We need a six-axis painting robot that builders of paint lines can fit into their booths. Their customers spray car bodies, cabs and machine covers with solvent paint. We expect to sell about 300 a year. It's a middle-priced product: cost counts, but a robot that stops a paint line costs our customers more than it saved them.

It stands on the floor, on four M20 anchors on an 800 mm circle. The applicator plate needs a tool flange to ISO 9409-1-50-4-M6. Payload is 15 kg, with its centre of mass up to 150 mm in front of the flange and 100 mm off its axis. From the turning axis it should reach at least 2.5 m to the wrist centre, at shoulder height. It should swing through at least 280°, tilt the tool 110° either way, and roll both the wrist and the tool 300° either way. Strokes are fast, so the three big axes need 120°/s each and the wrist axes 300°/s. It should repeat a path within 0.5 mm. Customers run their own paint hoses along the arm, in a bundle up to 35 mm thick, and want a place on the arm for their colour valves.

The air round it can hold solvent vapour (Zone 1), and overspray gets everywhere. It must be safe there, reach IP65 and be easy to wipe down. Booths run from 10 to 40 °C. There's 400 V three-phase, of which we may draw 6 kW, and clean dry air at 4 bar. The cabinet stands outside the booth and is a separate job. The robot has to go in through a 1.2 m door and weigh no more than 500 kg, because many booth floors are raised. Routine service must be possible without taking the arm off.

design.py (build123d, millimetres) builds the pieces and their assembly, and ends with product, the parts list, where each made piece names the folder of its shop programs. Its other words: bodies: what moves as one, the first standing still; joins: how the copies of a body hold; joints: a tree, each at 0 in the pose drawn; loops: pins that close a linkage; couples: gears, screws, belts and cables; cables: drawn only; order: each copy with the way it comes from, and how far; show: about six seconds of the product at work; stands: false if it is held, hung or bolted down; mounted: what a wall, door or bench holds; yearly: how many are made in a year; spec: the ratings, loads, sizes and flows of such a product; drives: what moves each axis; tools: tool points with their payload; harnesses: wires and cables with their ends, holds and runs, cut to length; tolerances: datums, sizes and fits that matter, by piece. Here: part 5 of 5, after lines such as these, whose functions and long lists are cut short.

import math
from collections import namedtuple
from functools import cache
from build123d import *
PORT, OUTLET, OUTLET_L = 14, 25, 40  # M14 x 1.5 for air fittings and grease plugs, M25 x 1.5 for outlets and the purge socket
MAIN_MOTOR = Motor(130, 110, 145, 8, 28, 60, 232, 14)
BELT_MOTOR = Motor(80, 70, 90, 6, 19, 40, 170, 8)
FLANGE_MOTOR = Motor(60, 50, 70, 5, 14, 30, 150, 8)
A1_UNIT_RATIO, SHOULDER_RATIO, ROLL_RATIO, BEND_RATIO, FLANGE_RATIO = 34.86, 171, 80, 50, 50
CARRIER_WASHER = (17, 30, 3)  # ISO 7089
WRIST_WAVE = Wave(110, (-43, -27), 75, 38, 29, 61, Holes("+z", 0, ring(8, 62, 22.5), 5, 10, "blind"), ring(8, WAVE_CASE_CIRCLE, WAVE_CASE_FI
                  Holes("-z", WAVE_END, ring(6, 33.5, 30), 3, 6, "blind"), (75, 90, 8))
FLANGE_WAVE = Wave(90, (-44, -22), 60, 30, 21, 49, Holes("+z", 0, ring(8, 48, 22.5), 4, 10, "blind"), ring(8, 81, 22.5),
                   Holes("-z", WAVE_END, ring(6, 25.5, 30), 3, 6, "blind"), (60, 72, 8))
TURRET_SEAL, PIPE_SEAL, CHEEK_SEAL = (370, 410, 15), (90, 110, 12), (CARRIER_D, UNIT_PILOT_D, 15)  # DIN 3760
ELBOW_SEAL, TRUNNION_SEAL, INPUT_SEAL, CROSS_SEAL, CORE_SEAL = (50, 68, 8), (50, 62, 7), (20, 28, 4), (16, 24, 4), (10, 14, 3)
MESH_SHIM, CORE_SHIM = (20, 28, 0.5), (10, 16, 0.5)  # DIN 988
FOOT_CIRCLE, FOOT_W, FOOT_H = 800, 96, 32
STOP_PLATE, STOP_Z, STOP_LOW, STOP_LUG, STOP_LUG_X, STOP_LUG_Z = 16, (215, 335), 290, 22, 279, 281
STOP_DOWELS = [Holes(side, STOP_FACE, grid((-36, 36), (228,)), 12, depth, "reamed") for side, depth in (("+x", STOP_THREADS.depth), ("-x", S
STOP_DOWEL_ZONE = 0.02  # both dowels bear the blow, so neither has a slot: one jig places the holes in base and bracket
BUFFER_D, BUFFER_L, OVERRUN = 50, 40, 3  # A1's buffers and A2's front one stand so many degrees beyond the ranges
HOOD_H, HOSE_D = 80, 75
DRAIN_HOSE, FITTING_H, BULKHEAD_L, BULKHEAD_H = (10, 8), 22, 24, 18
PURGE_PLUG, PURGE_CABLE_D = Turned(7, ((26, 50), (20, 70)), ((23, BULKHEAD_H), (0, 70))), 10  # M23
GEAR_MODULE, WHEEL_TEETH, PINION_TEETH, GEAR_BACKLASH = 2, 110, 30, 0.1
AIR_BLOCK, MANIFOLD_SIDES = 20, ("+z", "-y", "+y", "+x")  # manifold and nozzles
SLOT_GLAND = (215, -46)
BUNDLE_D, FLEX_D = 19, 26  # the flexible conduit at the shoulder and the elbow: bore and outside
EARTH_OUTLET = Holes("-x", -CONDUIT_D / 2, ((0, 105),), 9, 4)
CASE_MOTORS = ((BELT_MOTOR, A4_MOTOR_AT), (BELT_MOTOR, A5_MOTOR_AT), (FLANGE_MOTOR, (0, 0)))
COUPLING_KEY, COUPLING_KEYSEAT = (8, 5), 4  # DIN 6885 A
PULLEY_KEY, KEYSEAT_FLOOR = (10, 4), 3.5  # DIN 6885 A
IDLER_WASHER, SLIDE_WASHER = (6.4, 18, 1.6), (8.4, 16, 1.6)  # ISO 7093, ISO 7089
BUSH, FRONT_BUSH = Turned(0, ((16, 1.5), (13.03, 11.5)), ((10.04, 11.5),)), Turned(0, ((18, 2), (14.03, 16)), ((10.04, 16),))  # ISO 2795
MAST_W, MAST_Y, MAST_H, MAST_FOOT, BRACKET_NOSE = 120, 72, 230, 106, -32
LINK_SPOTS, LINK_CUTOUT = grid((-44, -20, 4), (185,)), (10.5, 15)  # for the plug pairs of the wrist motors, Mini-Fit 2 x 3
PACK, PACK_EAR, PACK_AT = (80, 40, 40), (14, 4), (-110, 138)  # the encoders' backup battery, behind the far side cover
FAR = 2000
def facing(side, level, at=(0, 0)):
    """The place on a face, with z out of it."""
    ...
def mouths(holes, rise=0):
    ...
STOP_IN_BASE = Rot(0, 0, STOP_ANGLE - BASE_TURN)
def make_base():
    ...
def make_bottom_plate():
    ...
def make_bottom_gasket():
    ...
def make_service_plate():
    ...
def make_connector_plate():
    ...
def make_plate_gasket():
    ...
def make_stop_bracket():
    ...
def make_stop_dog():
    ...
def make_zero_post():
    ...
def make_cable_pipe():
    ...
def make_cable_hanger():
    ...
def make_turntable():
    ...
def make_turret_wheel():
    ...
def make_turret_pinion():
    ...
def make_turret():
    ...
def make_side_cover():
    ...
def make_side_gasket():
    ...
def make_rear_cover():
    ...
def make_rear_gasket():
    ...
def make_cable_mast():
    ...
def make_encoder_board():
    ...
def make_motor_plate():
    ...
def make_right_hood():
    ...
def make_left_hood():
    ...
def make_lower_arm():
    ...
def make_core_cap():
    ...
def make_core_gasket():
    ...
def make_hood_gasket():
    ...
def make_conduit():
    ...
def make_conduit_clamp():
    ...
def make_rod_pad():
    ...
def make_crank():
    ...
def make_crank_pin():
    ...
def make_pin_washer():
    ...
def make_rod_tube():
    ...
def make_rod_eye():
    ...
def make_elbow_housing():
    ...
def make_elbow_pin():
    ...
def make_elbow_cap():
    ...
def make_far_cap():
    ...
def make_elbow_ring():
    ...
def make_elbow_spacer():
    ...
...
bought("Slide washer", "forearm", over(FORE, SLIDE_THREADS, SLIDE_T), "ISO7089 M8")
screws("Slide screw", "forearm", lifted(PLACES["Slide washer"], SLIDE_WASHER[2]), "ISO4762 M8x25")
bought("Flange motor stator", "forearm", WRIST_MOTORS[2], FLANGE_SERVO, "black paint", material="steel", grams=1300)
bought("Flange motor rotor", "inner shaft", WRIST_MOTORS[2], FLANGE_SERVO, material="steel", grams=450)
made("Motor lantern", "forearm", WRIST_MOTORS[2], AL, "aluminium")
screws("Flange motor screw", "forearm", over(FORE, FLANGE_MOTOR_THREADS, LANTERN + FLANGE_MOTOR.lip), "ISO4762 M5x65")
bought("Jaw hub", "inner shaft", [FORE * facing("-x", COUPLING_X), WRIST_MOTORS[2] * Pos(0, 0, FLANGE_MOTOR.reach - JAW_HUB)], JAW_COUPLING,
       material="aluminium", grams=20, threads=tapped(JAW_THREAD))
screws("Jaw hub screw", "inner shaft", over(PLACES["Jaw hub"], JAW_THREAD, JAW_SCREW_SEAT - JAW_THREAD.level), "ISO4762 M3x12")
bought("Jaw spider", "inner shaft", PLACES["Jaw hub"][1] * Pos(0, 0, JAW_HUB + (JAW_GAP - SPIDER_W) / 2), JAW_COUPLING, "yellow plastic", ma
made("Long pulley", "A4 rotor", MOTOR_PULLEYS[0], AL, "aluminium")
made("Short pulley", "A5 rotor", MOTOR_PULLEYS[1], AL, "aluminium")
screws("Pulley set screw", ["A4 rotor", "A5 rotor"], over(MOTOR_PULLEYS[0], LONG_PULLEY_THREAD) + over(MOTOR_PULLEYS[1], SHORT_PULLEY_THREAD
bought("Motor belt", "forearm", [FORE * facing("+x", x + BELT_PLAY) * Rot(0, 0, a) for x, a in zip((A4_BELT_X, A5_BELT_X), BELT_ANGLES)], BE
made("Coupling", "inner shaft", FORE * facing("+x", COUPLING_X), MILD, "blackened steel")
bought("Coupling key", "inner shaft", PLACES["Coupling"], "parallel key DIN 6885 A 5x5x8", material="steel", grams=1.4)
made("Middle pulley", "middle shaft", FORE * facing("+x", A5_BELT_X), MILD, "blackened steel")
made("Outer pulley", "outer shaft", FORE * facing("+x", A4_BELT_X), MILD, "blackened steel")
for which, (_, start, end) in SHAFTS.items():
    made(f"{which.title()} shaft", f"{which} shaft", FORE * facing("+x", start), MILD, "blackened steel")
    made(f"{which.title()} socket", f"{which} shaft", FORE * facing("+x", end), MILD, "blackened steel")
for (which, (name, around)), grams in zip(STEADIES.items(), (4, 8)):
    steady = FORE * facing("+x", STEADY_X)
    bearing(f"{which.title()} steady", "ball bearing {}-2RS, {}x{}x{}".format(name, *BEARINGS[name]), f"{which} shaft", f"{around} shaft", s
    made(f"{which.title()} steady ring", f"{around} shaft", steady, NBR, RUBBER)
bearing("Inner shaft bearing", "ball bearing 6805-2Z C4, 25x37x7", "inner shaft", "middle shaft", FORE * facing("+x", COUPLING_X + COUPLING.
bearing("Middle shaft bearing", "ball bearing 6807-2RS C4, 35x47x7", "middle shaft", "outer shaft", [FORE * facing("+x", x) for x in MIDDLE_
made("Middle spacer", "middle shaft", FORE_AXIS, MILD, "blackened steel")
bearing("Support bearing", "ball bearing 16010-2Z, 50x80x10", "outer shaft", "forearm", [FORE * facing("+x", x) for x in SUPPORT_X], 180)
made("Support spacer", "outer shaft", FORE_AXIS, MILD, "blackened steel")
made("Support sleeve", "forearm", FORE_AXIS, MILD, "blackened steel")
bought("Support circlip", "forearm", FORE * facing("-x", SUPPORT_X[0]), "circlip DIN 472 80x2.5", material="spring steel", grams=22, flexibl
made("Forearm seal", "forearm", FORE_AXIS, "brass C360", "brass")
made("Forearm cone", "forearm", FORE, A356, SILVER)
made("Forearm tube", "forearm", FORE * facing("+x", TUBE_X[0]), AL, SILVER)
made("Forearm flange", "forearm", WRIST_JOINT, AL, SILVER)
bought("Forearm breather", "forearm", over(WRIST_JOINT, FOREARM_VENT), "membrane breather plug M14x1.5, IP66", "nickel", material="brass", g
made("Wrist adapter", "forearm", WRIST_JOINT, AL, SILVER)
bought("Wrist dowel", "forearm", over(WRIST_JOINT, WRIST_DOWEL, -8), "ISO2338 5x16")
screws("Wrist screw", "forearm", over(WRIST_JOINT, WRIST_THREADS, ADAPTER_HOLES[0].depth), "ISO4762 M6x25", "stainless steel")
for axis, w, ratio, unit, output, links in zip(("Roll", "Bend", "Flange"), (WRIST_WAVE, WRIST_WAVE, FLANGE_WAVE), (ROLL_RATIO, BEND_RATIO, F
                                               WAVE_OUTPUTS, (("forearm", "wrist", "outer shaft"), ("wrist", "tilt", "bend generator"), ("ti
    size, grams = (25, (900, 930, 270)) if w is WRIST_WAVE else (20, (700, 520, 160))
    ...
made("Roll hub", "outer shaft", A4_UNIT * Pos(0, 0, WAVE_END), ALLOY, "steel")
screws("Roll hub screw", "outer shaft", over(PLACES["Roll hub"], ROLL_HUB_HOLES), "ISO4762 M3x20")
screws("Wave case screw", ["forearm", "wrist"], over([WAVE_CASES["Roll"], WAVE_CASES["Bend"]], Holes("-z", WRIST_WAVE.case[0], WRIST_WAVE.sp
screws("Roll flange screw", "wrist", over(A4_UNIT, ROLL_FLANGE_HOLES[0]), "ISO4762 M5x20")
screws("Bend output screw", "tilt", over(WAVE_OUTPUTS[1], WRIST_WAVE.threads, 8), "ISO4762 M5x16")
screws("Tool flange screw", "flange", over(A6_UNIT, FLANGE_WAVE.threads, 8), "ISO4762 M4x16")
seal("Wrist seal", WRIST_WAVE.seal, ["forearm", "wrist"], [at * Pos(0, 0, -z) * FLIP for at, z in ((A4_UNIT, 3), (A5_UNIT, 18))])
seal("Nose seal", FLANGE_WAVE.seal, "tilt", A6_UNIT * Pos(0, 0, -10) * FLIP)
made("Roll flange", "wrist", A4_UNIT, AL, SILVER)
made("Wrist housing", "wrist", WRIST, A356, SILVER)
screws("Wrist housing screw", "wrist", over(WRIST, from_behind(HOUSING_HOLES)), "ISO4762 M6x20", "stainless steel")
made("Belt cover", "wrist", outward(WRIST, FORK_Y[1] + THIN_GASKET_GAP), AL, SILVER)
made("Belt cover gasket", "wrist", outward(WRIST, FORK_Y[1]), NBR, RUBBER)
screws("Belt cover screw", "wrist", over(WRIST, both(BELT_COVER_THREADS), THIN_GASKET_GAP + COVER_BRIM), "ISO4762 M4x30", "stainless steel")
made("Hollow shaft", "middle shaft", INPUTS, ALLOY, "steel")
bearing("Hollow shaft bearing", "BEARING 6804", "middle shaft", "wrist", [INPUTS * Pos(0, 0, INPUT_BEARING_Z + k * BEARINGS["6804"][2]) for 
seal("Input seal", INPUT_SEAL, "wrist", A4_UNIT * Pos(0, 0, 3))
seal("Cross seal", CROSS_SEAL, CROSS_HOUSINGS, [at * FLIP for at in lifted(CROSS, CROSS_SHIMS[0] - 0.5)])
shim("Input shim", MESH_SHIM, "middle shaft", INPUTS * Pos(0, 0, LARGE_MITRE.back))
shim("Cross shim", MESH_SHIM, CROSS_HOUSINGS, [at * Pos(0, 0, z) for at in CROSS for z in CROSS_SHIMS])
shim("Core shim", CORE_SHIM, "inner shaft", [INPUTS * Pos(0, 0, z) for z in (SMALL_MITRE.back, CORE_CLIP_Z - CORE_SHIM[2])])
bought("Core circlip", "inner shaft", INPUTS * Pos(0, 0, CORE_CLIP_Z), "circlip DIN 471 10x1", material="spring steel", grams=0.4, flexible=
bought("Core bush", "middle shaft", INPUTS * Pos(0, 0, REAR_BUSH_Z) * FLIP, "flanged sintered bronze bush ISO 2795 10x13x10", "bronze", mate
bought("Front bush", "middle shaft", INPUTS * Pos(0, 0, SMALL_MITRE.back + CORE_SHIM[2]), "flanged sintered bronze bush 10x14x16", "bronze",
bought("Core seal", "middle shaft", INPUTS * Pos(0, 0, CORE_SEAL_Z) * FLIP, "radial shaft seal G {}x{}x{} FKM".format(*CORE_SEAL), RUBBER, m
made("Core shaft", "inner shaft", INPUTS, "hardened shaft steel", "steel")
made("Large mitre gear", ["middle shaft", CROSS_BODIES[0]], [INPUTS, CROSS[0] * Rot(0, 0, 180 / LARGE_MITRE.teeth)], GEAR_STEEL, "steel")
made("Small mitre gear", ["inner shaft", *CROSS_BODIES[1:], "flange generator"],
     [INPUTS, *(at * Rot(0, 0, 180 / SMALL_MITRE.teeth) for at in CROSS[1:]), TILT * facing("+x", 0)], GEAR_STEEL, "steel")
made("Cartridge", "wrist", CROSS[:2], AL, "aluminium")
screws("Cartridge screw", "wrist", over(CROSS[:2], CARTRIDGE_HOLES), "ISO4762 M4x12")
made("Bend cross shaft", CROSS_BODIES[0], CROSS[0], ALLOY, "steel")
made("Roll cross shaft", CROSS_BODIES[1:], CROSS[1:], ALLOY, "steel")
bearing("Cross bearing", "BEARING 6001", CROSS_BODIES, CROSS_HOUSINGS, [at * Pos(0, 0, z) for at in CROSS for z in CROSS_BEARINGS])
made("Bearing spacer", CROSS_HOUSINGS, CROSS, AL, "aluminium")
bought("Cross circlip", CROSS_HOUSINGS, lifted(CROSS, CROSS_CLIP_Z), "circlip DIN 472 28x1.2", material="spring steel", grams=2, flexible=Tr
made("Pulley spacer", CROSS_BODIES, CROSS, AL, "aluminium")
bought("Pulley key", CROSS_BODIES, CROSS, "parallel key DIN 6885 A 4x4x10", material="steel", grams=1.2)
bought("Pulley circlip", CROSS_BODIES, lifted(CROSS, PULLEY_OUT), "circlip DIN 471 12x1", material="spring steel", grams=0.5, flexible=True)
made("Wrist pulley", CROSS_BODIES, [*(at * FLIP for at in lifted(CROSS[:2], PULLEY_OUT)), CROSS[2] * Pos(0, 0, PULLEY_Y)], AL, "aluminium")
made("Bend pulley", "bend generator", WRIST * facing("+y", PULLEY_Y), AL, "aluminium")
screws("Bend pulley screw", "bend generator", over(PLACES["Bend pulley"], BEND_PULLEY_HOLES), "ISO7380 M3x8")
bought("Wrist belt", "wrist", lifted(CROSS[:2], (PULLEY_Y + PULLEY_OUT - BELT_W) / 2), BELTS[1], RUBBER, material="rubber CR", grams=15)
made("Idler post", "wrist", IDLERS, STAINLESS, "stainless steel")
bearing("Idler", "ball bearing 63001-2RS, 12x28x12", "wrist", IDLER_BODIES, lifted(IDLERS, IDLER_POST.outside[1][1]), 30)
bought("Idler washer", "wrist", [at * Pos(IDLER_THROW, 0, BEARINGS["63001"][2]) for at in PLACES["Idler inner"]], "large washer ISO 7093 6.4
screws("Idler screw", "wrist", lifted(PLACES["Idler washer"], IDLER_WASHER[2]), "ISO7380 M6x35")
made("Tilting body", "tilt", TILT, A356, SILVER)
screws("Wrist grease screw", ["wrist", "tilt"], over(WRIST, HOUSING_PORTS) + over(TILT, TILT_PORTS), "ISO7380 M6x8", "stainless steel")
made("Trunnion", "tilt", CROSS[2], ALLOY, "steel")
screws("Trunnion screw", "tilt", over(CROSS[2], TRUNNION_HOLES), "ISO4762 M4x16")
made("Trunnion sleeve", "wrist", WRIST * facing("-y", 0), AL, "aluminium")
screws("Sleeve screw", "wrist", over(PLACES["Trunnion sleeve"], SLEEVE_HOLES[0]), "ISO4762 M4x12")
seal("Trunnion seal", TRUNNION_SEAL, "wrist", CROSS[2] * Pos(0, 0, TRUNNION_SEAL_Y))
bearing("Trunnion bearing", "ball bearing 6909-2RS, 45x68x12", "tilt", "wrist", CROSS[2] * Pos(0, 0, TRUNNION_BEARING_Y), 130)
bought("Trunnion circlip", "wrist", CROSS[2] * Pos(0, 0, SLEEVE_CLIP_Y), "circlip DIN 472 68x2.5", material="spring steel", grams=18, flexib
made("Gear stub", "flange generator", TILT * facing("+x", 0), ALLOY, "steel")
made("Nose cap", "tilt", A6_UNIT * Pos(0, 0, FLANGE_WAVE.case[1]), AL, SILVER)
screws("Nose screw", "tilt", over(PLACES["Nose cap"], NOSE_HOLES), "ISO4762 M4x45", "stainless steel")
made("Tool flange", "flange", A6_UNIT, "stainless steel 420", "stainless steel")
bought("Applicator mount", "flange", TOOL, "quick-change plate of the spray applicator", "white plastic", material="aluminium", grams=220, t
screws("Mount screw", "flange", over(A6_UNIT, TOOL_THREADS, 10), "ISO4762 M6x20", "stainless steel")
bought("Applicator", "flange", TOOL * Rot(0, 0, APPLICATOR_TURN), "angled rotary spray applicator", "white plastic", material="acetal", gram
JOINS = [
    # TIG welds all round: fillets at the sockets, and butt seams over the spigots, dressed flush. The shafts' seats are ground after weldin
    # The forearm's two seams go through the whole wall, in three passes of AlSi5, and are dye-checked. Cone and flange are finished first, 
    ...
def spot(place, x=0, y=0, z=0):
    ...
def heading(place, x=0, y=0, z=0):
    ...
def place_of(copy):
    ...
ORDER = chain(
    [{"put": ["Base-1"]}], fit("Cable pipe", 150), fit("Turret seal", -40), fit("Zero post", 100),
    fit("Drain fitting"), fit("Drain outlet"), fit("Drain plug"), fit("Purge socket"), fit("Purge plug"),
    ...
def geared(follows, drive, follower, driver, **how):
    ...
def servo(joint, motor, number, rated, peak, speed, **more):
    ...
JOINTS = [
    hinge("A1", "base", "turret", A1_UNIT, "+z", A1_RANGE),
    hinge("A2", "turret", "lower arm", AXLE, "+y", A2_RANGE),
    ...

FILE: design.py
COUPLES = [
    geared("A1 wheel", "A1", "A1 centre gear-1", "A1 reducer carrier-1", ratio=A1_UNIT_RATIO, unit=True),
    geared("A1 rotor", "A1 wheel", "Turret pinion-1", "Turret wheel-1", ratio=-WHEEL_TEETH / PINION_TEETH),
    geared("A2 rotor", "A2", "Shoulder input gear-1", "Shoulder reducer carrier-1", ratio=SHOULDER_RATIO, unit=True),
    geared("A3 rotor", "crank", "Shoulder input gear-2", "Shoulder reducer carrier-2", ratio=SHOULDER_RATIO, unit=True),
    geared("outer shaft", "A4", "Roll wave generator-1", "Roll reducer output-1", ratio=-ROLL_RATIO, unit=True),
    geared("A4 rotor", "outer shaft", "Long pulley-1", "Outer pulley-1", belt="Motor belt-1"),
    geared("bend generator", "A5", "Bend wave generator-1", "Bend reducer output-1", ratio=-BEND_RATIO, unit=True),
    geared("bend cross shaft", "bend generator", "Wrist pulley-1", "Bend pulley-1", belt="Wrist belt-1"),
    geared("middle shaft", "bend cross shaft", "Large mitre gear-1", "Large mitre gear-2", ratio=1),
    geared("A5 rotor", "middle shaft", "Short pulley-1", "Middle pulley-1", belt="Motor belt-2"),
    geared("flange generator", "A6", "Flange wave generator-1", "Flange reducer output-1", ratio=-FLANGE_RATIO, unit=True),
    geared("tilt cross shaft", "flange generator", "Small mitre gear-3", "Small mitre gear-4", ratio=1),
    geared("roll cross shaft", "tilt cross shaft", "Wrist pulley-2", "Wrist pulley-3", belt="Wrist belt-2"),
    geared("inner shaft", "roll cross shaft", "Small mitre gear-1", "Small mitre gear-2", ratio=-1),
    *(geared(body, CROSS_BODIES[k], f"Idler outer-{k + 1}", f"Wrist pulley-{k + 1}", belt=f"Wrist belt-{k + 1}", crossed=True) for k, body in enumerate(IDLER_BODIES)),
]
# Main axes: 9.5 N m times the ratio at 80 per cent, and three times that for seconds; A3's current is limited to what crank and rod bear.
# Wrist axes: the reducers' ratings, which lie under what the motors give.
# A3's motor stands on the turret and takes the forearm's 650 N m through the rod, so A2 holds 970 N m with the arm level and the full payload.
# A6's motor turns with A5 as well as with A4
DRIVES = [
    servo("A1", "Main", 1, 970, 2900, 140), servo("A2", "Main", 2, 1300, 3900, 140), servo("A3", "Main", 3, 1300, 1950, 140, **{"with": "A2"}),
    servo("A4", "Belt", 1, 82, 178, 360), servo("A5", "Belt", 2, 51, 127, 350, **{"with": "A4"}), servo("A6", "Flange", 1, 33, 73, 540, **{"with": "A4"}),
]
TOLERANCES = {name: {"features": [{"at": spot(place * mouth), "d": holes.d, "size": "H7", "position": STOP_DOWEL_ZONE} for mouth in mouths(holes, -STOP_PLATE / 2)]}
              for name, place, holes in zip(("Base", "Stop bracket"), (STOP_IN_BASE, Pos()), STOP_DOWELS)}
SHOW = [
    {"move": {"A1": 35, "A2": 25, "A3": 20, "A4": 30, "A5": -135, "A6": 0}, "seconds": 1.4},
    {"move": {"A1": -35, "A4": -30, "A6": 40}, "seconds": 1.4},
    {"move": {"A2": 45, "A3": 9, "A5": -165}, "seconds": 0.8},
    {"move": {"A1": 35, "A4": 45, "A6": -60}, "seconds": 1.4},
    {"move": {"A1": 0, "A2": 0, "A3": 0, "A4": 0, "A5": 0, "A6": 0}, "seconds": 1.4},
]


# ======== Wiring
# The cabinet holds the six servo drives, the brake outputs, the two-channel stop circuit that cuts the drives, and the purge control.
# Drives and brakes reach the robot through the floor hose and the base socket, which has one insert for power and one for signals:
#   400 V, three phases and earth from each drive: A1 to A3 take 7 A (21 A for seconds) in AWG16, A4 and A5 2.2 A and A6 1.4 A in AWG20
#   24 V, 4 A, from six brake outputs: 0.8 A to each main brake and 0.35 A to each wrist brake, in the motor's power plug
#   24 V, 0.2 A, and six serial pairs: by three thin trunk cables to the encoder board, which makes the 5 V, and on by one cable to each
#     encoder, which also reports its motor's winding sensor; the screens are carried through on pins of their own
#   earth: from the socket's first-mating contacts to screws of their own in base, turret, lower arm and elbow housing
# Only two kinds of circuit are live while the rooms are not purged, and both are intrinsically safe:
#   24 V, 10 mA, from each of the purge control's four barriers: through a pressure switch and an outlet's flow switch for each room. They have a floor cable,
#     a socket and a plug pair of their own, and light-blue cables whose screens are earthed in the cabinet (IEC 60079-14)
#   3.6 V, 40 mA at most, from the potted battery, through a fuse and two diodes on the board: to the encoders' turn counters, in the encoders' cables.
#     They take 0.6 mA, and only while the 24 V is off: 28,000 hours. The new battery is plugged into the board's spare socket before the old one is pulled.
# Purge air comes at 4 bar to the two inlets beside the socket, and nozzles meter it into two rooms that stand at 3 to 10 mbar:
#   base, turret and hoods, 180 L: 165 L/min into the base and 55 L/min into each hood, out by the turret's vent
#   belt case and elbow housing, 22 L: 55 L/min into the belt case, back past the three motors, out by the outlet in the elbow cover
#   the hoses and the conduit on the lower arm are open to both rooms, and air passes through them from the turret to the elbow
# Drives, brakes and board get power once both flow switches have stayed closed for 5 minutes (five changes of air), and lose it when a pressure switch opens.
# Forearm tube and wrist hold nothing electric. Some 3 L/min pass out into them through the gap of the seal in the cone, and leave by the breather.

AXIS_NAMES = ("A1", "A2", "A3", "A4", "A5", "A6")
STATORS = [*copies("Main motor stator"), *copies("Belt motor stator"), "Flange motor stator-1"]
MOTOR_SIZES = [*[MAIN_MOTOR] * 3, *(m for m, _ in CASE_MOTORS)]
MOTOR_AMPS, ENCODER_MILLIAMPS, BACKUP_MICROAMPS = (7, 7, 7, 2.2, 2.2, 1.4), 100, 100
TRUNK_CORES = [("+24V", "GND", *(f"{axis}_{line}" for axis in AXIS_NAMES[k:k + 2] for line in ("DP", "DN")), "SCREEN") for k in (0, 2, 4)]
TRUNK_NETS = sum(TRUNK_CORES, ())
CORE_COLOURS = ("white", "brown", "green", "yellow", "grey", "pink")  # DIN 47100

MOTOR_PINS = (1, 2, 6, 3, 4, 5)  # M23 and M17 inserts 5 + PE: U, V, W, the leading earth contact in the third place, brake, brake's 0 V
SWITCH_PINS = (1, 4, 3)  # M8 of three poles, IEC 61076-2-104: feed, signal, and the drain wire on the contact that the switch leaves free


def encoder_nets(axis):
    return "ENC_5V", "GND", f"{axis}_DP", f"{axis}_DN", "BACKUP", "SCREEN"


def plug(on, by, place, **more):
    return {"on": on, "by": by, "at": spot(place), "out": heading(place, z=1), "row": heading(place, y=1), **more}


def hold(place, z, by=None):
    return {"at": spot(place, z=z), "along": heading(place, z=1), **({"by": by} if by else {})}


def run(cover, *via):
    return {"via": list(via), "cover": cover}


def pin_row(count, number=0):
    return range(count * number + 1, count * (number + 1) + 1)


def signal_cable(d, start, end, nets, pins=(), sheath=""):
    """A screened cable whose cores go to these pins of its two ends, or to pins from 1 on; the last net is its drain wire."""
    rows = zip(nets, *(pins or [pin_row(len(nets))] * 2), (*CORE_COLOURS[:len(nets) - 1], "black"))
    cores = [[net, str(first), str(second), colour, ENCODER_MILLIAMPS / 1000 if net in ("+24V", "ENC_5V", "GND") else 0.01] for net, first, second, colour in rows]
    return {"kind": f"{sheath}{len(nets) - 1}x0.14 screened torsion robot cable 600 V, twisted pairs, with drain wire", "d": d, "from": start, "to": end, "cores": cores}


def switch_cable(start, end, net, *pins):
    return signal_cable(3.6, start, end, (f"{net}_FEED", net, f"{net}_SCREEN"), pins, "light blue ")


def air_hose(start, end):
    return {"kind": "grey PU hose 6x4", "d": 6, "from": start, "to": end}


def earth_ring(number, x, y):
    at = PLACES["Earth screw"][number - 1]
    return {"on": f"Earth screw-{number}", "by": "ring M6", "at": spot(at), "out": heading(at, x, y), "row": heading(at, z=1)}


def earth_wire(start, end, mm2):
    return ["PE", f"{start}.1", f"{end}.1", f"{mm2} mm2 flex green-yellow", 0]


def inner_end(copy, by, length):
    return plug(copy, by, place_of(copy) * Pos(0, 0, -length) * FLIP)


def manifold_port(number):
    return plug("Air manifold-1", "fitting", place_of("Air manifold-1") * air_port(MANIFOLD_SIDES[number]))


def link(name, number):
    """A plug pair in the mast, at which the arm's harness parts from the main one."""
    at = TURRET * facing("+y", MAST_Y, LINK_SPOTS[number])
    MAIN_ENDS[f"{name} link"] = plug("Cable mast-1", "Mini-Fit 2x3", at, mates=f"Arm.{name} link", keyed=f"coding {number + 1}")
    ARM_ENDS[f"{name} link"] = plug("Cable mast-1", "Mini-Fit 2x3", at * FLIP, keyed=f"coding {number + 1}")


LINKS = AXIS_NAMES[3:]
INSERTS = SOCKET * Pos(0, 0, -12) * FLIP
MAIN_ENDS = {
    "power": plug("Base socket-1", "heavy-duty 46", INSERTS * Pos(0, 20, 0), drawn="Base socket-1", amps=16, fitted_in_place=True),
    "signal": plug("Base socket-1", "heavy-duty 64", INSERTS * Pos(0, -20, 0), drawn="Base socket-1", amps=10, fitted_in_place=True),
    "purge": {**inner_end("Purge socket-1", "M23 12", BULKHEAD_L), "drawn": "Purge socket-1", "fitted_in_place": True},
    "frame 1": plug("Base socket-1", "screw", INSERTS * Pos(-50, 20, 0)), "frame 2": plug("Base socket-1", "screw", INSERTS * Pos(-50, -20, 0)),
    "base earth": earth_ring(1, 0, -1), "turret earth": earth_ring(3, -1, 0),
    "air": inner_end("Air inlet-1", "fitting", 16), "manifold": manifold_port(0),
    "base switch": inner_end("Purge switch-2", "M8 3", 16), "vent": inner_end("Turret vent-1", "M8 3", OUTLET_L),
    "trunk": {"board": "Encoder board-1", "ref": "J1"},
    "purge link": {**inner_end("Link socket-1", "M12 8", 8), "drawn": "Link socket-1", "mates": "Arm.purge link", "fitted_in_place": True},
}
ARM_ENDS = {
    "earth to arm": earth_ring(4, 0, 1), "earth to elbow": earth_ring(5, 0, 1), "arm earth": earth_ring(6, 1, 0), "elbow earth": earth_ring(7, 1, 0),
    "manifold": manifold_port(3), "throttle": plug("Purge throttle-1", "fitting", place_of("Purge throttle-1") * Pos(0, 0, 22)),
    "switch": {**inner_end("Purge switch-1", "M8 3", 16), "keyed": "A-coded"}, "outlet": {**inner_end("Purge outlet-1", "M8 3", OUTLET_L), "keyed": "B-coded"},
    "purge link": plug("Link socket-1", "M12 8", place_of("Link socket-1") * Pos(0, 0, 8), keyed="blue, with a coding pin"),
}
MAIN_WIRES = [earth_wire("frame 1", "base earth", 2.5), earth_wire("frame 2", "turret earth", 2.5)]
ARM_WIRES = [earth_wire("earth to arm", "arm earth", 4), earth_wire("earth to elbow", "elbow earth", 2.5)]
ENCODER_ENDS, ENCODER_CABLES = {}, []
for k, (axis, stator, m, at, amps) in enumerate(zip(AXIS_NAMES, STATORS, MOTOR_SIZES, MAIN_MOTORS + WRIST_MOTORS, MOTOR_AMPS)):
    power, encoder = (at * mouth for mouth in motor_sockets(m))
    shell, size, brake_size, brake = ("M23 6", "AWG16", "AWG22", 0.8) if m is MAIN_MOTOR else ("M17 6", "AWG20", "AWG24", 0.35)
    coding, in_arm = {"keyed": f"coding pin and sleeve {axis}"}, m is not MAIN_MOTOR
    (ARM_ENDS if in_arm else MAIN_ENDS)[f"{axis} power"] = plug(stator, shell, power, **coding)
    (ARM_ENDS if in_arm else ENCODER_ENDS).update({f"{axis} encoder": plug(stator, "M12 8", encoder, **coding), f"{axis} board": {"board": "Encoder board-1", "ref": f"J{k + 2}", **coding}})
    ENCODER_CABLES.append(signal_cable(4.7, f"{axis} board", f"{axis} encoder", encoder_nets(axis)))
    poles = [*((f"{axis}_{phase}", size, colour, amps) for phase, colour in zip("UVW", ("brown", "black", "grey"))),
             ("PE", size, "green-yellow", 0), (f"{axis}_BRAKE", brake_size, "red", brake), (f"{axis}_BRAKE_0V", brake_size, "blue", brake)]
    for pin, (net, gauge, colour, load) in enumerate(poles, 1):
        wire, motor, pair = f"{gauge} flex PTFE 600 V {colour}", f"{axis} power.{MOTOR_PINS[pin - 1]}", f"{axis} link.{pin}"
        MAIN_WIRES.append([net, f"power.{len(poles) * k + pin}", pair if in_arm else motor, wire, load])
        if in_arm:
            ARM_WIRES.append([net, pair, motor, wire, load])
    if in_arm:
        link(axis, k - 3)
MAIN_ENDS["A1 power"]["exit"], ENCODER_ENDS["A1 encoder"]["exit"] = [1, 0, 0], [-1, 0, 0]
MAIN_CABLES = [
    *(signal_cable(4.8, "signal", "trunk", nets, [pin_row(len(nets), k)] * 2) for k, nets in enumerate(TRUNK_CORES)),
    switch_cable("purge", "base switch", "BASE_PRESSURE", pin_row(3), SWITCH_PINS), switch_cable("purge", "vent", "BASE_FLOW", pin_row(3, 1), SWITCH_PINS),
    switch_cable("purge", "purge link", "ELBOW_PRESSURE", pin_row(3, 2), pin_row(3)), switch_cable("purge", "purge link", "ELBOW_FLOW", pin_row(3, 3), pin_row(3, 1)),
    air_hose("air", "manifold"),
]
ARM_CABLES = [*ENCODER_CABLES[3:], switch_cable("purge link", "switch", "ELBOW_PRESSURE", pin_row(3), SWITCH_PINS),
              switch_cable("purge link", "outlet", "ELBOW_FLOW", pin_row(3, 1), SWITCH_PINS), air_hose("manifold", "throttle")]

# Both grommets lie on A1's axis, and their ear clamps are pinched shut with A1 in the middle of its range. The wires hang loose between them
# and twist 160 degrees each way over 500, which is 320 degrees a metre; the thickest cable, 4.8 across, bears 375.
MAIN_HOLDS = {
    "base fork": hold(BASE * facing("+y", 150, (0, 42)), 0), "base grommet": hold(GROMMETS[0], 0, "Cable grommet-1"),
    "mast grommet": hold(GROMMETS[1], 0, "Cable grommet-2"), "turret fork": hold(GROMMETS[1], 20),
    "link fork": hold(TURRET * facing("+y", 85, (0, 275)), 0),
}
MAIN_RUNS = [
    run("ties", "power", 205, "base fork"), run("ties", "signal", 220, "base fork"), run("ties", "purge", 420, spot(BASE, 200, 110, 50), spot(BASE, 70, 215, 42), "base fork"),
    *([end, length, "base fork"] for end, length in (("frame 1", 205), ("frame 2", 220), ("air", 215), ("base switch", 220))), ["base earth", 205, spot(BASE, 50, 220, 100), "base fork"],
    run("ties", "base fork", 185, spot(BASE, 0, 50, 24), "base grommet"), ["base grommet", 525, "mast grommet", 20, "turret fork"],
    run("braid", "turret fork", 330, spot(TURRET, -25, -45, 280), spot(TURRET, -40, -120, 180), "A1 power"),
    *(run("braid", "turret fork", 555, spot(TURRET, 5, s * 50, 280), spot(TURRET, 70, s * 138, 240), spot(TURRET, 170, s * 150, 170), spot(TURRET, 245, s * 240, 150), f"{axis} power")
      for axis, s in (("A2", -1), ("A3", 1))),
    ["link fork", 205, spot(TURRET, 0, 152, 200), "trunk"],
    ["turret fork", 315, spot(TURRET, -60, 10, 295), spot(TURRET, -210, 24, 300), "vent"],
    ["turret fork", 380, spot(TURRET, -35, -30, 275), spot(TURRET, -62, -90, 200), spot(TURRET, -62, -100, 60), "turret earth"],
    ["turret fork", 315, spot(TURRET, 30, 0, 272), spot(TURRET, 85, 0, 215), spot(TURRET, 120, 5, 120), "manifold"],
    run("ties", "turret fork", 95, "link fork"), ["link fork", 170, spot(TURRET, 45, 148, 245), "purge link"],
    *(["link fork", 160, spot(TURRET, x / 2, 135, 230), f"{name} link"] for name, (x, _) in zip(LINKS, LINK_SPOTS)),
]
# The arm's harness is made on the bench with its elbow end complete. Its turret end, of staggered bare contacts in a pulling sock, is drawn down through
# glands and hoses; only then do the contacts go into their housings, and the earth rings onto their wires.
for end in (*(f"{axis} {part}" for axis in LINKS for part in ("link", "board")), "purge link", "earth to arm", "earth to elbow", "arm earth"):
    ARM_ENDS[end]["fitted_in_place"] = True

ARM_HOLDS = {
    "arm fork": hold(GLANDS[0], -25), "board fork": hold(TURRET * facing("+y", 50, (105, 70)), 0), "link fork": hold(TURRET * facing("+x", 80, (28, 170)), 0),
    "turret gland": hold(GLANDS[0], 14, "Turret gland-1"), "lower gland": hold(CONDUIT_ENDS[0], 12, "Lower conduit gland-1"),
    "earth fork": hold(PLACES["Conduit"][0], EARTH_OUTLET.spots[0][1] - 30), "earth outlet": hold(PLACES["Earth grommet"][0], 0, "Earth grommet-1"),
    "upper gland": hold(CONDUIT_ENDS[1], 12, "Upper conduit gland-1"), "elbow gland": hold(GLANDS[1], 14, "Elbow gland-1"), "elbow fork": hold(GLANDS[1], 40),
}
ARM_RUNS = [
    *([f"{name} link", 148 - 25 * k, "link fork"] for k, name in enumerate(LINKS)), run("ties", "link fork", 160, "arm fork"),
    ["purge link", 245, spot(TURRET, 90, -25, 165), spot(TURRET, 150, -46, 90), "arm fork"],
    ["earth to arm", 240, "arm fork"], ["earth to elbow", 205, "arm fork"], ["manifold", 130, "arm fork"],
    *([f"{axis} board", length, spot(TURRET, 55, y, 70), "board fork"] for axis, length, y in (("A4", 255, 156), ("A5", 210, 146), ("A6", 170, 136))),
    run("ties", "board fork", 150, "arm fork", 39, "turret gland"),
    run(f"conduit {BUNDLE_D}", "turret gland", 530, spot(AXLE, -20, SLOT_GLAND[1], 0), "lower gland"),
    run("braid", "lower gland", 87, "earth fork", 333, "upper gland"), ["earth fork", 39, "earth outlet", 125, spot(ARM, 360, -92, 40), "arm earth"],
    run(f"grey conduit {BUNDLE_D}", "upper gland", 491, spot(ARM, 830, -105, 85), "elbow gland"), ["elbow gland", 26, "elbow fork"],
    *(run("braid", "elbow fork", length, spot(ELBOW, *via), end) for end, length, via in (
        ("A4 power", 220, (-125, -75, 215)), ("A5 power", 255, (-125, 10, 235)), ("A6 power", 205, (-140, -45, 170)))),
    *(["elbow fork", length, spot(ELBOW, *via), end] for end, length, via in (
        ("A4 encoder", 235, (-125, -50, 215)), ("A5 encoder", 280, (-125, 30, 235)), ("A6 encoder", 210, (-130, -35, 175)), ("switch", 205, (-110, -55, 190)),
        ("outlet", 210, (-90, 0, 195)), ("elbow earth", 145, (10, -25, 125)), ("throttle", 235, (20, -72, 155)))),
]
ENCODER_WAYS = {
    "A1": (515, (-110, 135, 120), (-240, 50, 150), (-235, -80, 160)),
    "A2": (745, (60, 140, 118), (110, 40, 130), (130, -60, 150), (190, -150, 120), (240, -290, 130)),
    "A3": (495, (110, 148, 110), (200, 170, 115), (240, 290, 130)),
}
HARNESSES = [
    {"name": "Main", "after": "Purge switch-2", "ends": MAIN_ENDS, "holds": MAIN_HOLDS, "runs": MAIN_RUNS, "wires": MAIN_WIRES, "cables": MAIN_CABLES},
    {"name": "Arm", "after": "Rod cap screw-4", "ends": ARM_ENDS, "holds": ARM_HOLDS, "runs": ARM_RUNS, "wires": ARM_WIRES, "cables": ARM_CABLES},
    *({"name": f"{axis} encoder", "after": "Purge switch-2", "ends": {end: ENCODER_ENDS[end] for end in (cable["from"], cable["to"])},
       "runs": [[cable["from"], length, *(spot(TURRET, *via) for via in points), cable["to"]]], "cables": [cable]}
      for (axis, (length, *points)), cable in zip(ENCODER_WAYS.items(), ENCODER_CABLES)),
    *({"name": f"{side} hood air", "after": "Purge switch-2", "cables": [air_hose("manifold", "nozzle")],
       "ends": {"manifold": manifold_port(k), "nozzle": plug(f"Hood nozzle-{k}", "fitting", place_of(f"Hood nozzle-{k}") * air_port("+x"))},
       "runs": [["manifold", 410, spot(TURRET, 165, s * 100, 35), spot(TURRET, 245, s * 190, 130), "nozzle"]]} for side, k, s in (("Right", 1, -1), ("Left", 2, 1))),
    {"name": "Battery", "after": "Purge switch-2", "runs": [run("blue sleeve", "battery", 135, spot(TURRET, -20, 138, 48), "board")],
     "ends": {"battery": plug("Backup battery-1", "lead", place_of("Backup battery-1") * facing("+x", PACK[0] / 2, (0, PACK[2] / 2))), "board": {"board": "Encoder board-1", "ref": "J8"}},
     "wires": [["CELL_A", "battery.1", "board.1", "AWG24 red", 0.04], ["GND", "battery.2", "board.2", "AWG24 black", 0.04]]},
    # The purge circuits' cable to the cabinet ends on the floor behind the base
    {"name": "Purge floor cable", "runs": [["plug", 265, "cabinet"]],
     "ends": {"plug": plug("Purge socket-1", "M23 12", PURGE_SOCKET * Pos(0, 0, PURGE_PLUG.outside[-1][1]), drawn="Purge plug-1"),
              "cabinet": {"by": "open", "at": spot(BASE, 570, 220, PURGE_CABLE_D / 2 + 1), "out": heading(BASE, y=-1)}},
     "cables": [{"kind": "light blue cable of four screened pairs", "d": PURGE_CABLE_D, "from": "plug", "to": "cabinet", "amps": 0.01}]},
    # New grease is pumped in at the turntable, and drives the old down through the reducer and out of this hose.
    {"name": "Grease drain", "after": "Drain outlet-1", "cables": [{"kind": "grey PU hose {}x{}".format(*DRAIN_HOSE), "d": DRAIN_HOSE[0], "from": "well", "to": "outlet"}],
     "ends": {"well": plug("Drain fitting-1", "fitting", place_of("Drain fitting-1") * Pos(0, 0, FITTING_H)), "outlet": inner_end("Drain outlet-1", "fitting", BULKHEAD_L)},
     "runs": [["well", 205, "outlet"]]},
]
FLOOR_HOSE = ((-397, 743), (-236, 922), (45, 1108), (230, 1420), (259, 1740), (109, 1843), (-155, 1601), (-506, 1151), (-951, 751))
HOSES = [{"d": HOSE_D, "finish": "#8d8f8e plastic", "through": [
    ["base", spot(SOCKET, z=HOOD_H + 15), heading(SOCKET, z=1)],
    *(["base", [*here, HOSE_D / 2 + 1], heading(Location(), *(Vector(after) - Vector(before)).normalized())]
      for before, here, after in zip(((-440, 560), *FLOOR_HOSE), FLOOR_HOSE, (*FLOOR_HOSE[1:], FLOOR_HOSE[-1])))]}]


def placed(name, piece):
    return [at * piece for at in PLACES[name]]


if __name__ == "__main__":
    assembly = Compound(children=[
        *placed("Base", make_base()),  # Base
        *placed("Bottom plate", make_bottom_plate()),  # Bottom plate
        *placed("Bottom gasket", make_bottom_gasket()),  # Bottom gasket
        *placed("Bottom screw", make_screw("Bottom screw")),  # Bottom screw
        *placed("Service plate", make_service_plate()),  # Service plate
        *placed("Connector plate", make_connector_plate()),  # Connector plate
        *placed("Plate gasket", make_plate_gasket()),  # Plate gasket
        *placed("Service plate screw", make_screw("Service plate screw")),  # Service plate screw
        *placed("Connector plate screw", make_screw("Connector plate screw")),  # Connector plate screw
        *placed("Base socket", make_base_socket()),  # Base socket
        *placed("Socket screw", make_screw("Socket screw")),  # Socket screw
        *placed("Plug hood", make_plug_hood()),  # Plug hood
        *placed("Locking screw", make_screw("Locking screw")),  # Locking screw
        *placed("Air inlet", make_stud_part(PORT, 16, 14, 22, 6, 17)),  # Air inlet
        *placed("Base throttle", make_stud_part(PORT, 16, 14, 22, 2, 17)),  # Base throttle
        *placed("Purge socket", make_stud_part(OUTLET, BULKHEAD_L, 23, BULKHEAD_H, flats=30)),  # Purge socket
        *placed("Purge plug", make_purge_plug()),  # Purge plug
        *placed("Drain fitting", make_stud_part(PORT, 12, 17, FITTING_H, DRAIN_HOSE[1], 19)),  # Drain fitting
        *placed("Drain outlet", make_drain_outlet()),  # Drain outlet
        *placed("Drain plug", make_screw_plug(PORT, 19)),  # Drain plug
        *placed("Stop bracket", make_stop_bracket()),  # Stop bracket
        *placed("Stop dowel", make_dowel(12, 30)),  # Stop dowel
        *placed("Stop bracket screw", make_screw("Stop bracket screw")),  # Stop bracket screw
        *placed("Stop buffer", make_stud_part(10, 10, BUFFER_D, BUFFER_L)),  # Stop buffer
        *placed("Zero post", make_zero_post()),  # Zero post
        *placed("Cable pipe", make_cable_pipe()),  # Cable pipe
        *placed("Cable hanger", make_cable_hanger()),  # Cable hanger
        *placed("Bracket screw", make_screw("Bracket screw")),  # Bracket screw
        *placed("Earth lock washer", make_earth_lock_washer()),  # Earth lock washer
        *placed("Earth screw", make_screw("Earth screw")),  # Earth screw
        *placed("Cable grommet", make_grommet()),  # Cable grommet
        *placed("Cable clamp", make_cable_clamp()),  # Cable clamp
        *placed("Turret seal", make_lip_seal(*TURRET_SEAL)),  # Turret seal
        *placed("A1 reducer carrier", make_a1_carrier()),  # A1 reducer carrier
        *placed("A1 reducer case", make_a1_case()),  # A1 reducer case
        *placed("A1 centre gear", make_a1_centre_gear()),  # A1 centre gear
        *placed("A1 carrier washer", make_washer(*CARRIER_WASHER)),  # A1 carrier washer
        *placed("A1 carrier screw", make_screw("A1 carrier screw")),  # A1 carrier screw
        *placed("A1 case screw", make_screw("A1 case screw")),  # A1 case screw
        *placed("Turret wheel", make_turret_wheel()),  # Turret wheel
        *placed("Wheel screw", make_screw("Wheel screw")),  # Wheel screw
        *placed("Turret pinion", make_turret_pinion()),  # Turret pinion
        *placed("Pinion set screw", make_screw("Pinion set screw")),  # Pinion set screw
        *placed("Turntable", make_turntable()),  # Turntable
        *placed("Seal track", make_seal_track()),  # Seal track
        *placed("Pipe seal", make_lip_seal(*PIPE_SEAL)),  # Pipe seal
        *placed("Main motor stator", make_stator(MAIN_MOTOR)),  # Main motor stator
        *placed("Main motor rotor", make_rotor(MAIN_MOTOR)),  # Main motor rotor
        *placed("Main motor screw", make_screw("Main motor screw")),  # Main motor screw
        *placed("Cable mast", make_cable_mast()),  # Cable mast
        *placed("Link socket", make_stud_part(16, 8, 16, 8, flats=19)),  # Link socket
        *placed("Link nut", make_link_nut()),  # Link nut
        *placed("Encoder board", make_encoder_board()),  # Encoder board
        *placed("Board standoff", make_standoff()),  # Board standoff
        *placed("Board screw", make_screw("Board screw")),  # Board screw
        *placed("Turret", make_turret()),  # Turret
        *placed("Turret dowel", make_dowel(10, 30)),  # Turret dowel
        *placed("Turntable screw", make_screw("Turntable screw")),  # Turntable screw
        *placed("Stop dog", make_stop_dog()),  # Stop dog
        *placed("Stop dog screw", make_screw("Stop dog screw")),  # Stop dog screw
        *placed("Side cover", make_side_cover()),  # Side cover
        *placed("Side gasket", make_side_gasket()),  # Side gasket
        *placed("Rear cover", make_rear_cover()),  # Rear cover
        *placed("Rear gasket", make_rear_gasket()),  # Rear gasket
        *placed("Turret cover screw", make_screw("Turret cover screw")),  # Turret cover screw
        *placed("Star knob", make_star_knob()),  # Star knob
        *placed("Top plug", make_top_plug()),  # Top plug
        *placed("Turret vent", make_purge_outlet(28, 14, 30)),  # Turret vent
        *placed("Air manifold", make_air_block(*MANIFOLD_SIDES)),  # Air manifold
        *placed("Lifting plug", make_screw_plug(16, 22)),  # Lifting plug
        *placed("Backup battery", make_backup_battery()),  # Backup battery
        *placed("Battery screw", make_screw("Battery screw")),  # Battery screw
        *placed("Cheek seal", make_lip_seal(*CHEEK_SEAL)),  # Cheek seal
        *placed("Shoulder reducer case", make_shoulder_case()),  # Shoulder reducer case
        *placed("Shoulder reducer carrier", make_shoulder_carrier()),  # Shoulder reducer carrier
        *placed("Shoulder input gear", make_input_gear()),  # Shoulder input gear
        *placed("Input gear screw", make_screw("Input gear screw")),  # Input gear screw
        *placed("Hub screw", make_screw("Hub screw")),  # Hub screw
        *placed("Crank screw", make_screw("Crank screw")),  # Crank screw
        *placed("Motor plate", make_motor_plate()),  # Motor plate
        *placed("Motor plate screw", make_screw("Motor plate screw")),  # Motor plate screw
        *placed("Grease plug", make_screw_plug(PORT, 19)),  # Grease plug
        *placed("Hood nozzle", make_air_block("+x", "+z")),  # Hood nozzle
        *placed("Stop block", make_stop_block()),  # Stop block
        *placed("Stop block screw", make_screw("Stop block screw")),  # Stop block screw
        *placed("Right hood", make_right_hood()),  # Right hood
        *placed("Left hood", make_left_hood()),  # Left hood
        *placed("Hood gasket", make_hood_gasket()),  # Hood gasket
        *placed("Hood screw", make_screw("Hood screw")),  # Hood screw
        *placed("Lower arm", make_lower_arm()),  # Lower arm
        *placed("Core cap", make_core_cap()),  # Core cap
        *placed("Core gasket", make_core_gasket()),  # Core gasket
        *placed("Core cap screw", make_screw("Core cap screw")),  # Core cap screw
        *placed("Conduit", make_conduit()),  # Conduit
        *placed("Conduit clamp", make_conduit_clamp()),  # Conduit clamp
        *placed("Clamp screw", make_screw("Clamp screw")),  # Clamp screw
        *placed("Clamp set screw", make_screw("Clamp set screw")),  # Clamp set screw
        *placed("Lower conduit gland", make_conduit_gland()),  # Lower conduit gland
        *placed("Upper conduit gland", make_conduit_gland()),  # Upper conduit gland
        *placed("Turret gland", make_cable_gland(2, FAR)),  # Turret gland
        *placed("Elbow gland", make_cable_gland(-FAR, 22)),  # Elbow gland
        *placed("Earth grommet", make_earth_grommet()),  # Earth grommet
        *placed("Hose guide", make_hose_guide()),  # Hose guide
        *placed("Rod pad", make_rod_pad()),  # Rod pad
        *placed("Crank", make_crank()),  # Crank
        *placed("Crank pin", make_crank_pin()),  # Crank pin
        *placed("Pin washer", make_pin_washer()),  # Pin washer
        *placed("Crank pin screw", make_screw("Crank pin screw")),  # Crank pin screw
        *placed("Rod tube", make_rod_tube()),  # Rod tube
        *placed("Rod eye", make_rod_eye()),  # Rod eye
        *placed("Rod bearing inner", make_inner_ring("2205")),  # Rod bearing inner
        *placed("Rod bearing outer", make_outer_ring("2205")),  # Rod bearing outer
        *placed("Rod circlip", make_circlip(52)),  # Rod circlip
        *placed("Elbow housing", make_elbow_housing()),  # Elbow housing
        *placed("Elbow bearing inner", make_taper_cone()),  # Elbow bearing inner
        *placed("Elbow bearing outer", make_taper_cup()),  # Elbow bearing outer
        *placed("Elbow seal", make_lip_seal(*ELBOW_SEAL)),  # Elbow seal
        *placed("Elbow spacer", make_elbow_spacer()),  # Elbow spacer
        *placed("Elbow ring", make_elbow_ring()),  # Elbow ring
        *placed("Elbow pin", make_elbow_pin()),  # Elbow pin
        *placed("Elbow cap", make_elbow_cap()),  # Elbow cap
        *placed("Far cap", make_far_cap()),  # Far cap
        *placed("Elbow cap screw", make_screw("Elbow cap screw")),  # Elbow cap screw
        *placed("Rod pin", make_rod_pin()),  # Rod pin
        *placed("Rod cap", make_rod_cap()),  # Rod cap
        *placed("Rod guide ring", make_rod_guide_ring()),  # Rod guide ring
        *placed("Rod cap screw", make_screw("Rod cap screw")),  # Rod cap screw
        *placed("Elbow cover", make_elbow_cover()),  # Elbow cover
        *placed("Elbow gasket", make_elbow_gasket()),  # Elbow gasket
        *placed("Elbow cover screw", make_screw("Elbow cover screw")),  # Elbow cover screw
        *placed("Purge switch", make_stud_part(PORT, 16, 40, 30)),  # Purge switch
        *placed("Purge valve", make_stud_part(PORT, 16, 40, 30, 8)),  # Purge valve
        *placed("Purge outlet", make_purge_outlet(36, 26)),  # Purge outlet
        *placed("Purge throttle", make_stud_part(PORT, 12, 14, 22, 1.2, 17)),  # Purge throttle
        *placed("Belt case", make_belt_case()),  # Belt case
        *placed("Case dowel", make_dowel(8, 20)),  # Case dowel
        *placed("Keeper screw", make_screw("Keeper screw")),  # Keeper screw
        *placed("Lid gasket", make_lid_gasket()),  # Lid gasket
        *placed("Belt lid", make_belt_lid()),  # Belt lid
        *placed("Lid screw", make_screw("Lid screw")),  # Lid screw
        *placed("Case plug", make_screw("Case plug")),  # Case plug
        *placed("Forearm screw", make_screw("Forearm screw")),  # Forearm screw
        *placed("Belt motor stator", make_stator(BELT_MOTOR)),  # Belt motor stator
        *placed("Belt motor rotor", make_rotor(BELT_MOTOR)),  # Belt motor rotor
        *placed("Belt motor screw", make_screw("Belt motor screw")),  # Belt motor screw
        *placed("Motor slide", make_motor_slide()),  # Motor slide
        *placed("Slide washer", make_washer(*SLIDE_WASHER)),  # Slide washer
        *placed("Slide screw", make_screw("Slide screw")),  # Slide screw
        *placed("Flange motor stator", make_stator(FLANGE_MOTOR)),  # Flange motor stator
        *placed("Flange motor rotor", make_rotor(FLANGE_MOTOR)),  # Flange motor rotor
        *placed("Motor lantern", make_motor_lantern()),  # Motor lantern
        *placed("Flange motor screw", make_screw("Flange motor screw")),  # Flange motor screw
        *placed("Jaw hub", make_jaw_hub()),  # Jaw hub
        *placed("Jaw hub screw", make_screw("Jaw hub screw")),  # Jaw hub screw
        *placed("Jaw spider", make_jaw_spider()),  # Jaw spider
        *placed("Long pulley", make_long_pulley()),  # Long pulley
        *placed("Short pulley", make_short_pulley()),  # Short pulley
        *placed("Pulley set screw", make_screw("Pulley set screw")),  # Pulley set screw
        *placed("Motor belt", make_motor_belt()),  # Motor belt
        *placed("Coupling", make_coupling()),  # Coupling
        *placed("Coupling key", make_key(coupling_key(), COUPLING_KEYSEAT, COUPLING_KEY[1])),  # Coupling key
        *placed("Middle pulley", make_middle_pulley()),  # Middle pulley
        *placed("Outer pulley", make_outer_pulley()),  # Outer pulley
        *placed("Outer shaft", make_outer_shaft()),  # Outer shaft
        *placed("Outer socket", make_outer_socket()),  # Outer socket
        *placed("Middle shaft", make_middle_shaft()),  # Middle shaft
        *placed("Middle socket", make_middle_socket()),  # Middle socket
        *placed("Inner shaft", make_inner_shaft()),  # Inner shaft
        *placed("Inner socket", make_inner_socket()),  # Inner socket
        *placed("Inner steady inner", make_inner_ring("6702")),  # Inner steady inner
        *placed("Inner steady outer", make_outer_ring("6702")),  # Inner steady outer
        *placed("Inner steady ring", make_inner_steady_ring()),  # Inner steady ring
        *placed("Middle steady inner", make_inner_ring("6706")),  # Middle steady inner
        *placed("Middle steady outer", make_outer_ring("6706")),  # Middle steady outer
        *placed("Middle steady ring", make_middle_steady_ring()),  # Middle steady ring
        *placed("Inner shaft bearing inner", make_inner_ring("6805")),  # Inner shaft bearing inner
        *placed("Inner shaft bearing outer", make_outer_ring("6805")),  # Inner shaft bearing outer
        *placed("Middle shaft bearing inner", make_inner_ring("6807")),  # Middle shaft bearing inner
        *placed("Middle shaft bearing outer", make_outer_ring("6807")),  # Middle shaft bearing outer
        *placed("Middle spacer", make_middle_spacer()),  # Middle spacer
        *placed("Support bearing inner", make_inner_ring("16010")),  # Support bearing inner
        *placed("Support bearing outer", make_outer_ring("16010")),  # Support bearing outer
        *placed("Support spacer", make_support_spacer()),  # Support spacer
        *placed("Support sleeve", make_support_sleeve()),  # Support sleeve
        *placed("Support circlip", make_circlip(80)),  # Support circlip
        *placed("Forearm seal", make_forearm_seal()),  # Forearm seal
        *placed("Forearm cone", make_forearm_cone()),  # Forearm cone
        *placed("Forearm tube", make_forearm_tube()),  # Forearm tube
        *placed("Forearm flange", make_forearm_flange()),  # Forearm flange
        *placed("Forearm breather", make_stud_part(PORT, 10, 16, 9, 8, 17)),  # Forearm breather
        *placed("Wrist adapter", make_wrist_adapter()),  # Wrist adapter
        *placed("Wrist dowel", make_dowel(5, 16)),  # Wrist dowel
        *placed("Wrist screw", make_screw("Wrist screw")),  # Wrist screw
        *placed("Roll reducer case", make_wave_case(WRIST_WAVE)),  # Roll reducer case
        *placed("Roll reducer output", make_wave_output(WRIST_WAVE)),  # Roll reducer output
        *placed("Roll wave generator", make_wave_generator(WRIST_WAVE)),  # Roll wave generator
        *placed("Bend reducer case", make_wave_case(WRIST_WAVE)),  # Bend reducer case
        *placed("Bend reducer output", make_wave_output(WRIST_WAVE)),  # Bend reducer output
        *placed("Bend wave generator", make_wave_generator(WRIST_WAVE)),  # Bend wave generator
        *placed("Flange reducer case", make_wave_case(FLANGE_WAVE)),  # Flange reducer case
        *placed("Flange reducer output", make_wave_output(FLANGE_WAVE)),  # Flange reducer output
        *placed("Flange wave generator", make_wave_generator(FLANGE_WAVE)),  # Flange wave generator
        *placed("Roll hub", make_roll_hub()),  # Roll hub
        *placed("Roll hub screw", make_screw("Roll hub screw")),  # Roll hub screw
        *placed("Wave case screw", make_screw("Wave case screw")),  # Wave case screw
        *placed("Roll flange screw", make_screw("Roll flange screw")),  # Roll flange screw
        *placed("Bend output screw", make_screw("Bend output screw")),  # Bend output screw
        *placed("Tool flange screw", make_screw("Tool flange screw")),  # Tool flange screw
        *placed("Wrist seal", make_lip_seal(*WRIST_WAVE.seal)),  # Wrist seal
        *placed("Nose seal", make_lip_seal(*FLANGE_WAVE.seal)),  # Nose seal
        *placed("Roll flange", make_roll_flange()),  # Roll flange
        *placed("Wrist housing", make_wrist_housing()),  # Wrist housing
        *placed("Wrist housing screw", make_screw("Wrist housing screw")),  # Wrist housing screw
        *placed("Belt cover", make_belt_cover()),  # Belt cover
        *placed("Belt cover gasket", make_belt_cover_gasket()),  # Belt cover gasket
        *placed("Belt cover screw", make_screw("Belt cover screw")),  # Belt cover screw
        *placed("Hollow shaft", make_hollow_shaft()),  # Hollow shaft
        *placed("Hollow shaft bearing inner", make_inner_ring("6804")),  # Hollow shaft bearing inner
        *placed("Hollow shaft bearing outer", make_outer_ring("6804")),  # Hollow shaft bearing outer
        *placed("Input seal", make_lip_seal(*INPUT_SEAL)),  # Input seal
        *placed("Cross seal", make_lip_seal(*CROSS_SEAL)),  # Cross seal
        *placed("Input shim", make_washer(*MESH_SHIM)),  # Input shim
        *placed("Cross shim", make_washer(*MESH_SHIM)),  # Cross shim
        *placed("Core shim", make_washer(*CORE_SHIM)),  # Core shim
        *placed("Core circlip", make_shaft_circlip(10)),  # Core circlip
        *placed("Core bush", make_bush(BUSH)),  # Core bush
        *placed("Front bush", make_bush(FRONT_BUSH)),  # Front bush
        *placed("Core seal", make_lip_seal(*CORE_SEAL)),  # Core seal
        *placed("Core shaft", make_core_shaft()),  # Core shaft
        *placed("Large mitre gear", make_large_mitre_gear()),  # Large mitre gear
        *placed("Small mitre gear", make_small_mitre_gear()),  # Small mitre gear
        *placed("Cartridge", make_cartridge()),  # Cartridge
        *placed("Cartridge screw", make_screw("Cartridge screw")),  # Cartridge screw
        *placed("Bend cross shaft", make_bend_cross_shaft()),  # Bend cross shaft
        *placed("Roll cross shaft", make_roll_cross_shaft()),  # Roll cross shaft
        *placed("Cross bearing inner", make_inner_ring("6001")),  # Cross bearing inner
        *placed("Cross bearing outer", make_outer_ring("6001")),  # Cross bearing outer
        *placed("Bearing spacer", make_bearing_spacer()),  # Bearing spacer
        *placed("Cross circlip", make_circlip(28)),  # Cross circlip
        *placed("Pulley spacer", make_pulley_spacer()),  # Pulley spacer
        *placed("Pulley key", make_key(pulley_key(), KEYSEAT_FLOOR, PULLEY_KEY[1])),  # Pulley key
        *placed("Pulley circlip", make_shaft_circlip(12)),  # Pulley circlip
        *placed("Wrist pulley", make_wrist_pulley()),  # Wrist pulley
        *placed("Bend pulley", make_bend_pulley()),  # Bend pulley
        *placed("Bend pulley screw", make_screw("Bend pulley screw")),  # Bend pulley screw
        *placed("Wrist belt", make_wrist_belt()),  # Wrist belt
        *placed("Idler post", make_idler_post()),  # Idler post
        *placed("Idler inner", make_inner_ring("63001")),  # Idler inner
        *placed("Idler outer", make_outer_ring("63001")),  # Idler outer
        *placed("Idler washer", make_washer(*IDLER_WASHER)),  # Idler washer
        *placed("Idler screw", make_screw("Idler screw")),  # Idler screw
        *placed("Tilting body", make_tilting_body()),  # Tilting body
        *placed("Wrist grease screw", make_screw("Wrist grease screw")),  # Wrist grease screw
        *placed("Trunnion", make_trunnion()),  # Trunnion
        *placed("Trunnion screw", make_screw("Trunnion screw")),  # Trunnion screw
        *placed("Trunnion sleeve", make_trunnion_sleeve()),  # Trunnion sleeve
        *placed("Sleeve screw", make_screw("Sleeve screw")),  # Sleeve screw
        *placed("Trunnion seal", make_lip_seal(*TRUNNION_SEAL)),  # Trunnion seal
        *placed("Trunnion bearing inner", make_inner_ring("6909")),  # Trunnion bearing inner
        *placed("Trunnion bearing outer", make_outer_ring("6909")),  # Trunnion bearing outer
        *placed("Trunnion circlip", make_circlip(68)),  # Trunnion circlip
        *placed("Gear stub", make_gear_stub()),  # Gear stub
        *placed("Nose cap", make_nose_cap()),  # Nose cap
        *placed("Nose screw", make_screw("Nose screw")),  # Nose screw
        *placed("Tool flange", make_tool_flange()),  # Tool flange
        *placed("Applicator mount", make_applicator_mount()),  # Applicator mount
        *placed("Mount screw", make_screw("Mount screw")),  # Mount screw
        *placed("Applicator", make_applicator()),  # Applicator
    ])

product = {
    "name": "Six-axis painting robot",
    "yearly": 300,
    "pieces": PIECES,
    "bodies": BODIES,
    "joins": JOINS,
    "joints": JOINTS,
    "loops": [{"between": ["rod", "forearm"], "at": spot(TAIL), "axis": [0, 1, 0]}],
    "couples": COUPLES,
    "drives": DRIVES,
    "tools": [{"on": "Tool flange-1", "at": spot(TOOL), "payload_kg": 15}],
    "harnesses": HARNESSES,
    "cables": HOSES,
    "order": ORDER,
    "tolerances": TOLERANCES,
    "show": SHOW,
    "stands": False,
    "mounted": ["Base-1"],
    "spec": {"grams": 425000, "volts": 400, "watts": 6000, "ip": 65, "mates": [["Tool flange-1", "PCD 50"], ["Base-1", f"PCD {FOOT_CIRCLE}"]],
             "flows": [{"of": "air", "bar": 4, "in": spot(AIR_PORTS[1], z=20), "out": spot(PLACES["Turret vent"][0], z=12), "bore": 2},
                       {"of": "air", "bar": 3.5, "in": spot(PLACES["Purge throttle"][0], z=20), "out": spot(FITTINGS[2], z=24), "bore": 1.2}]},
}
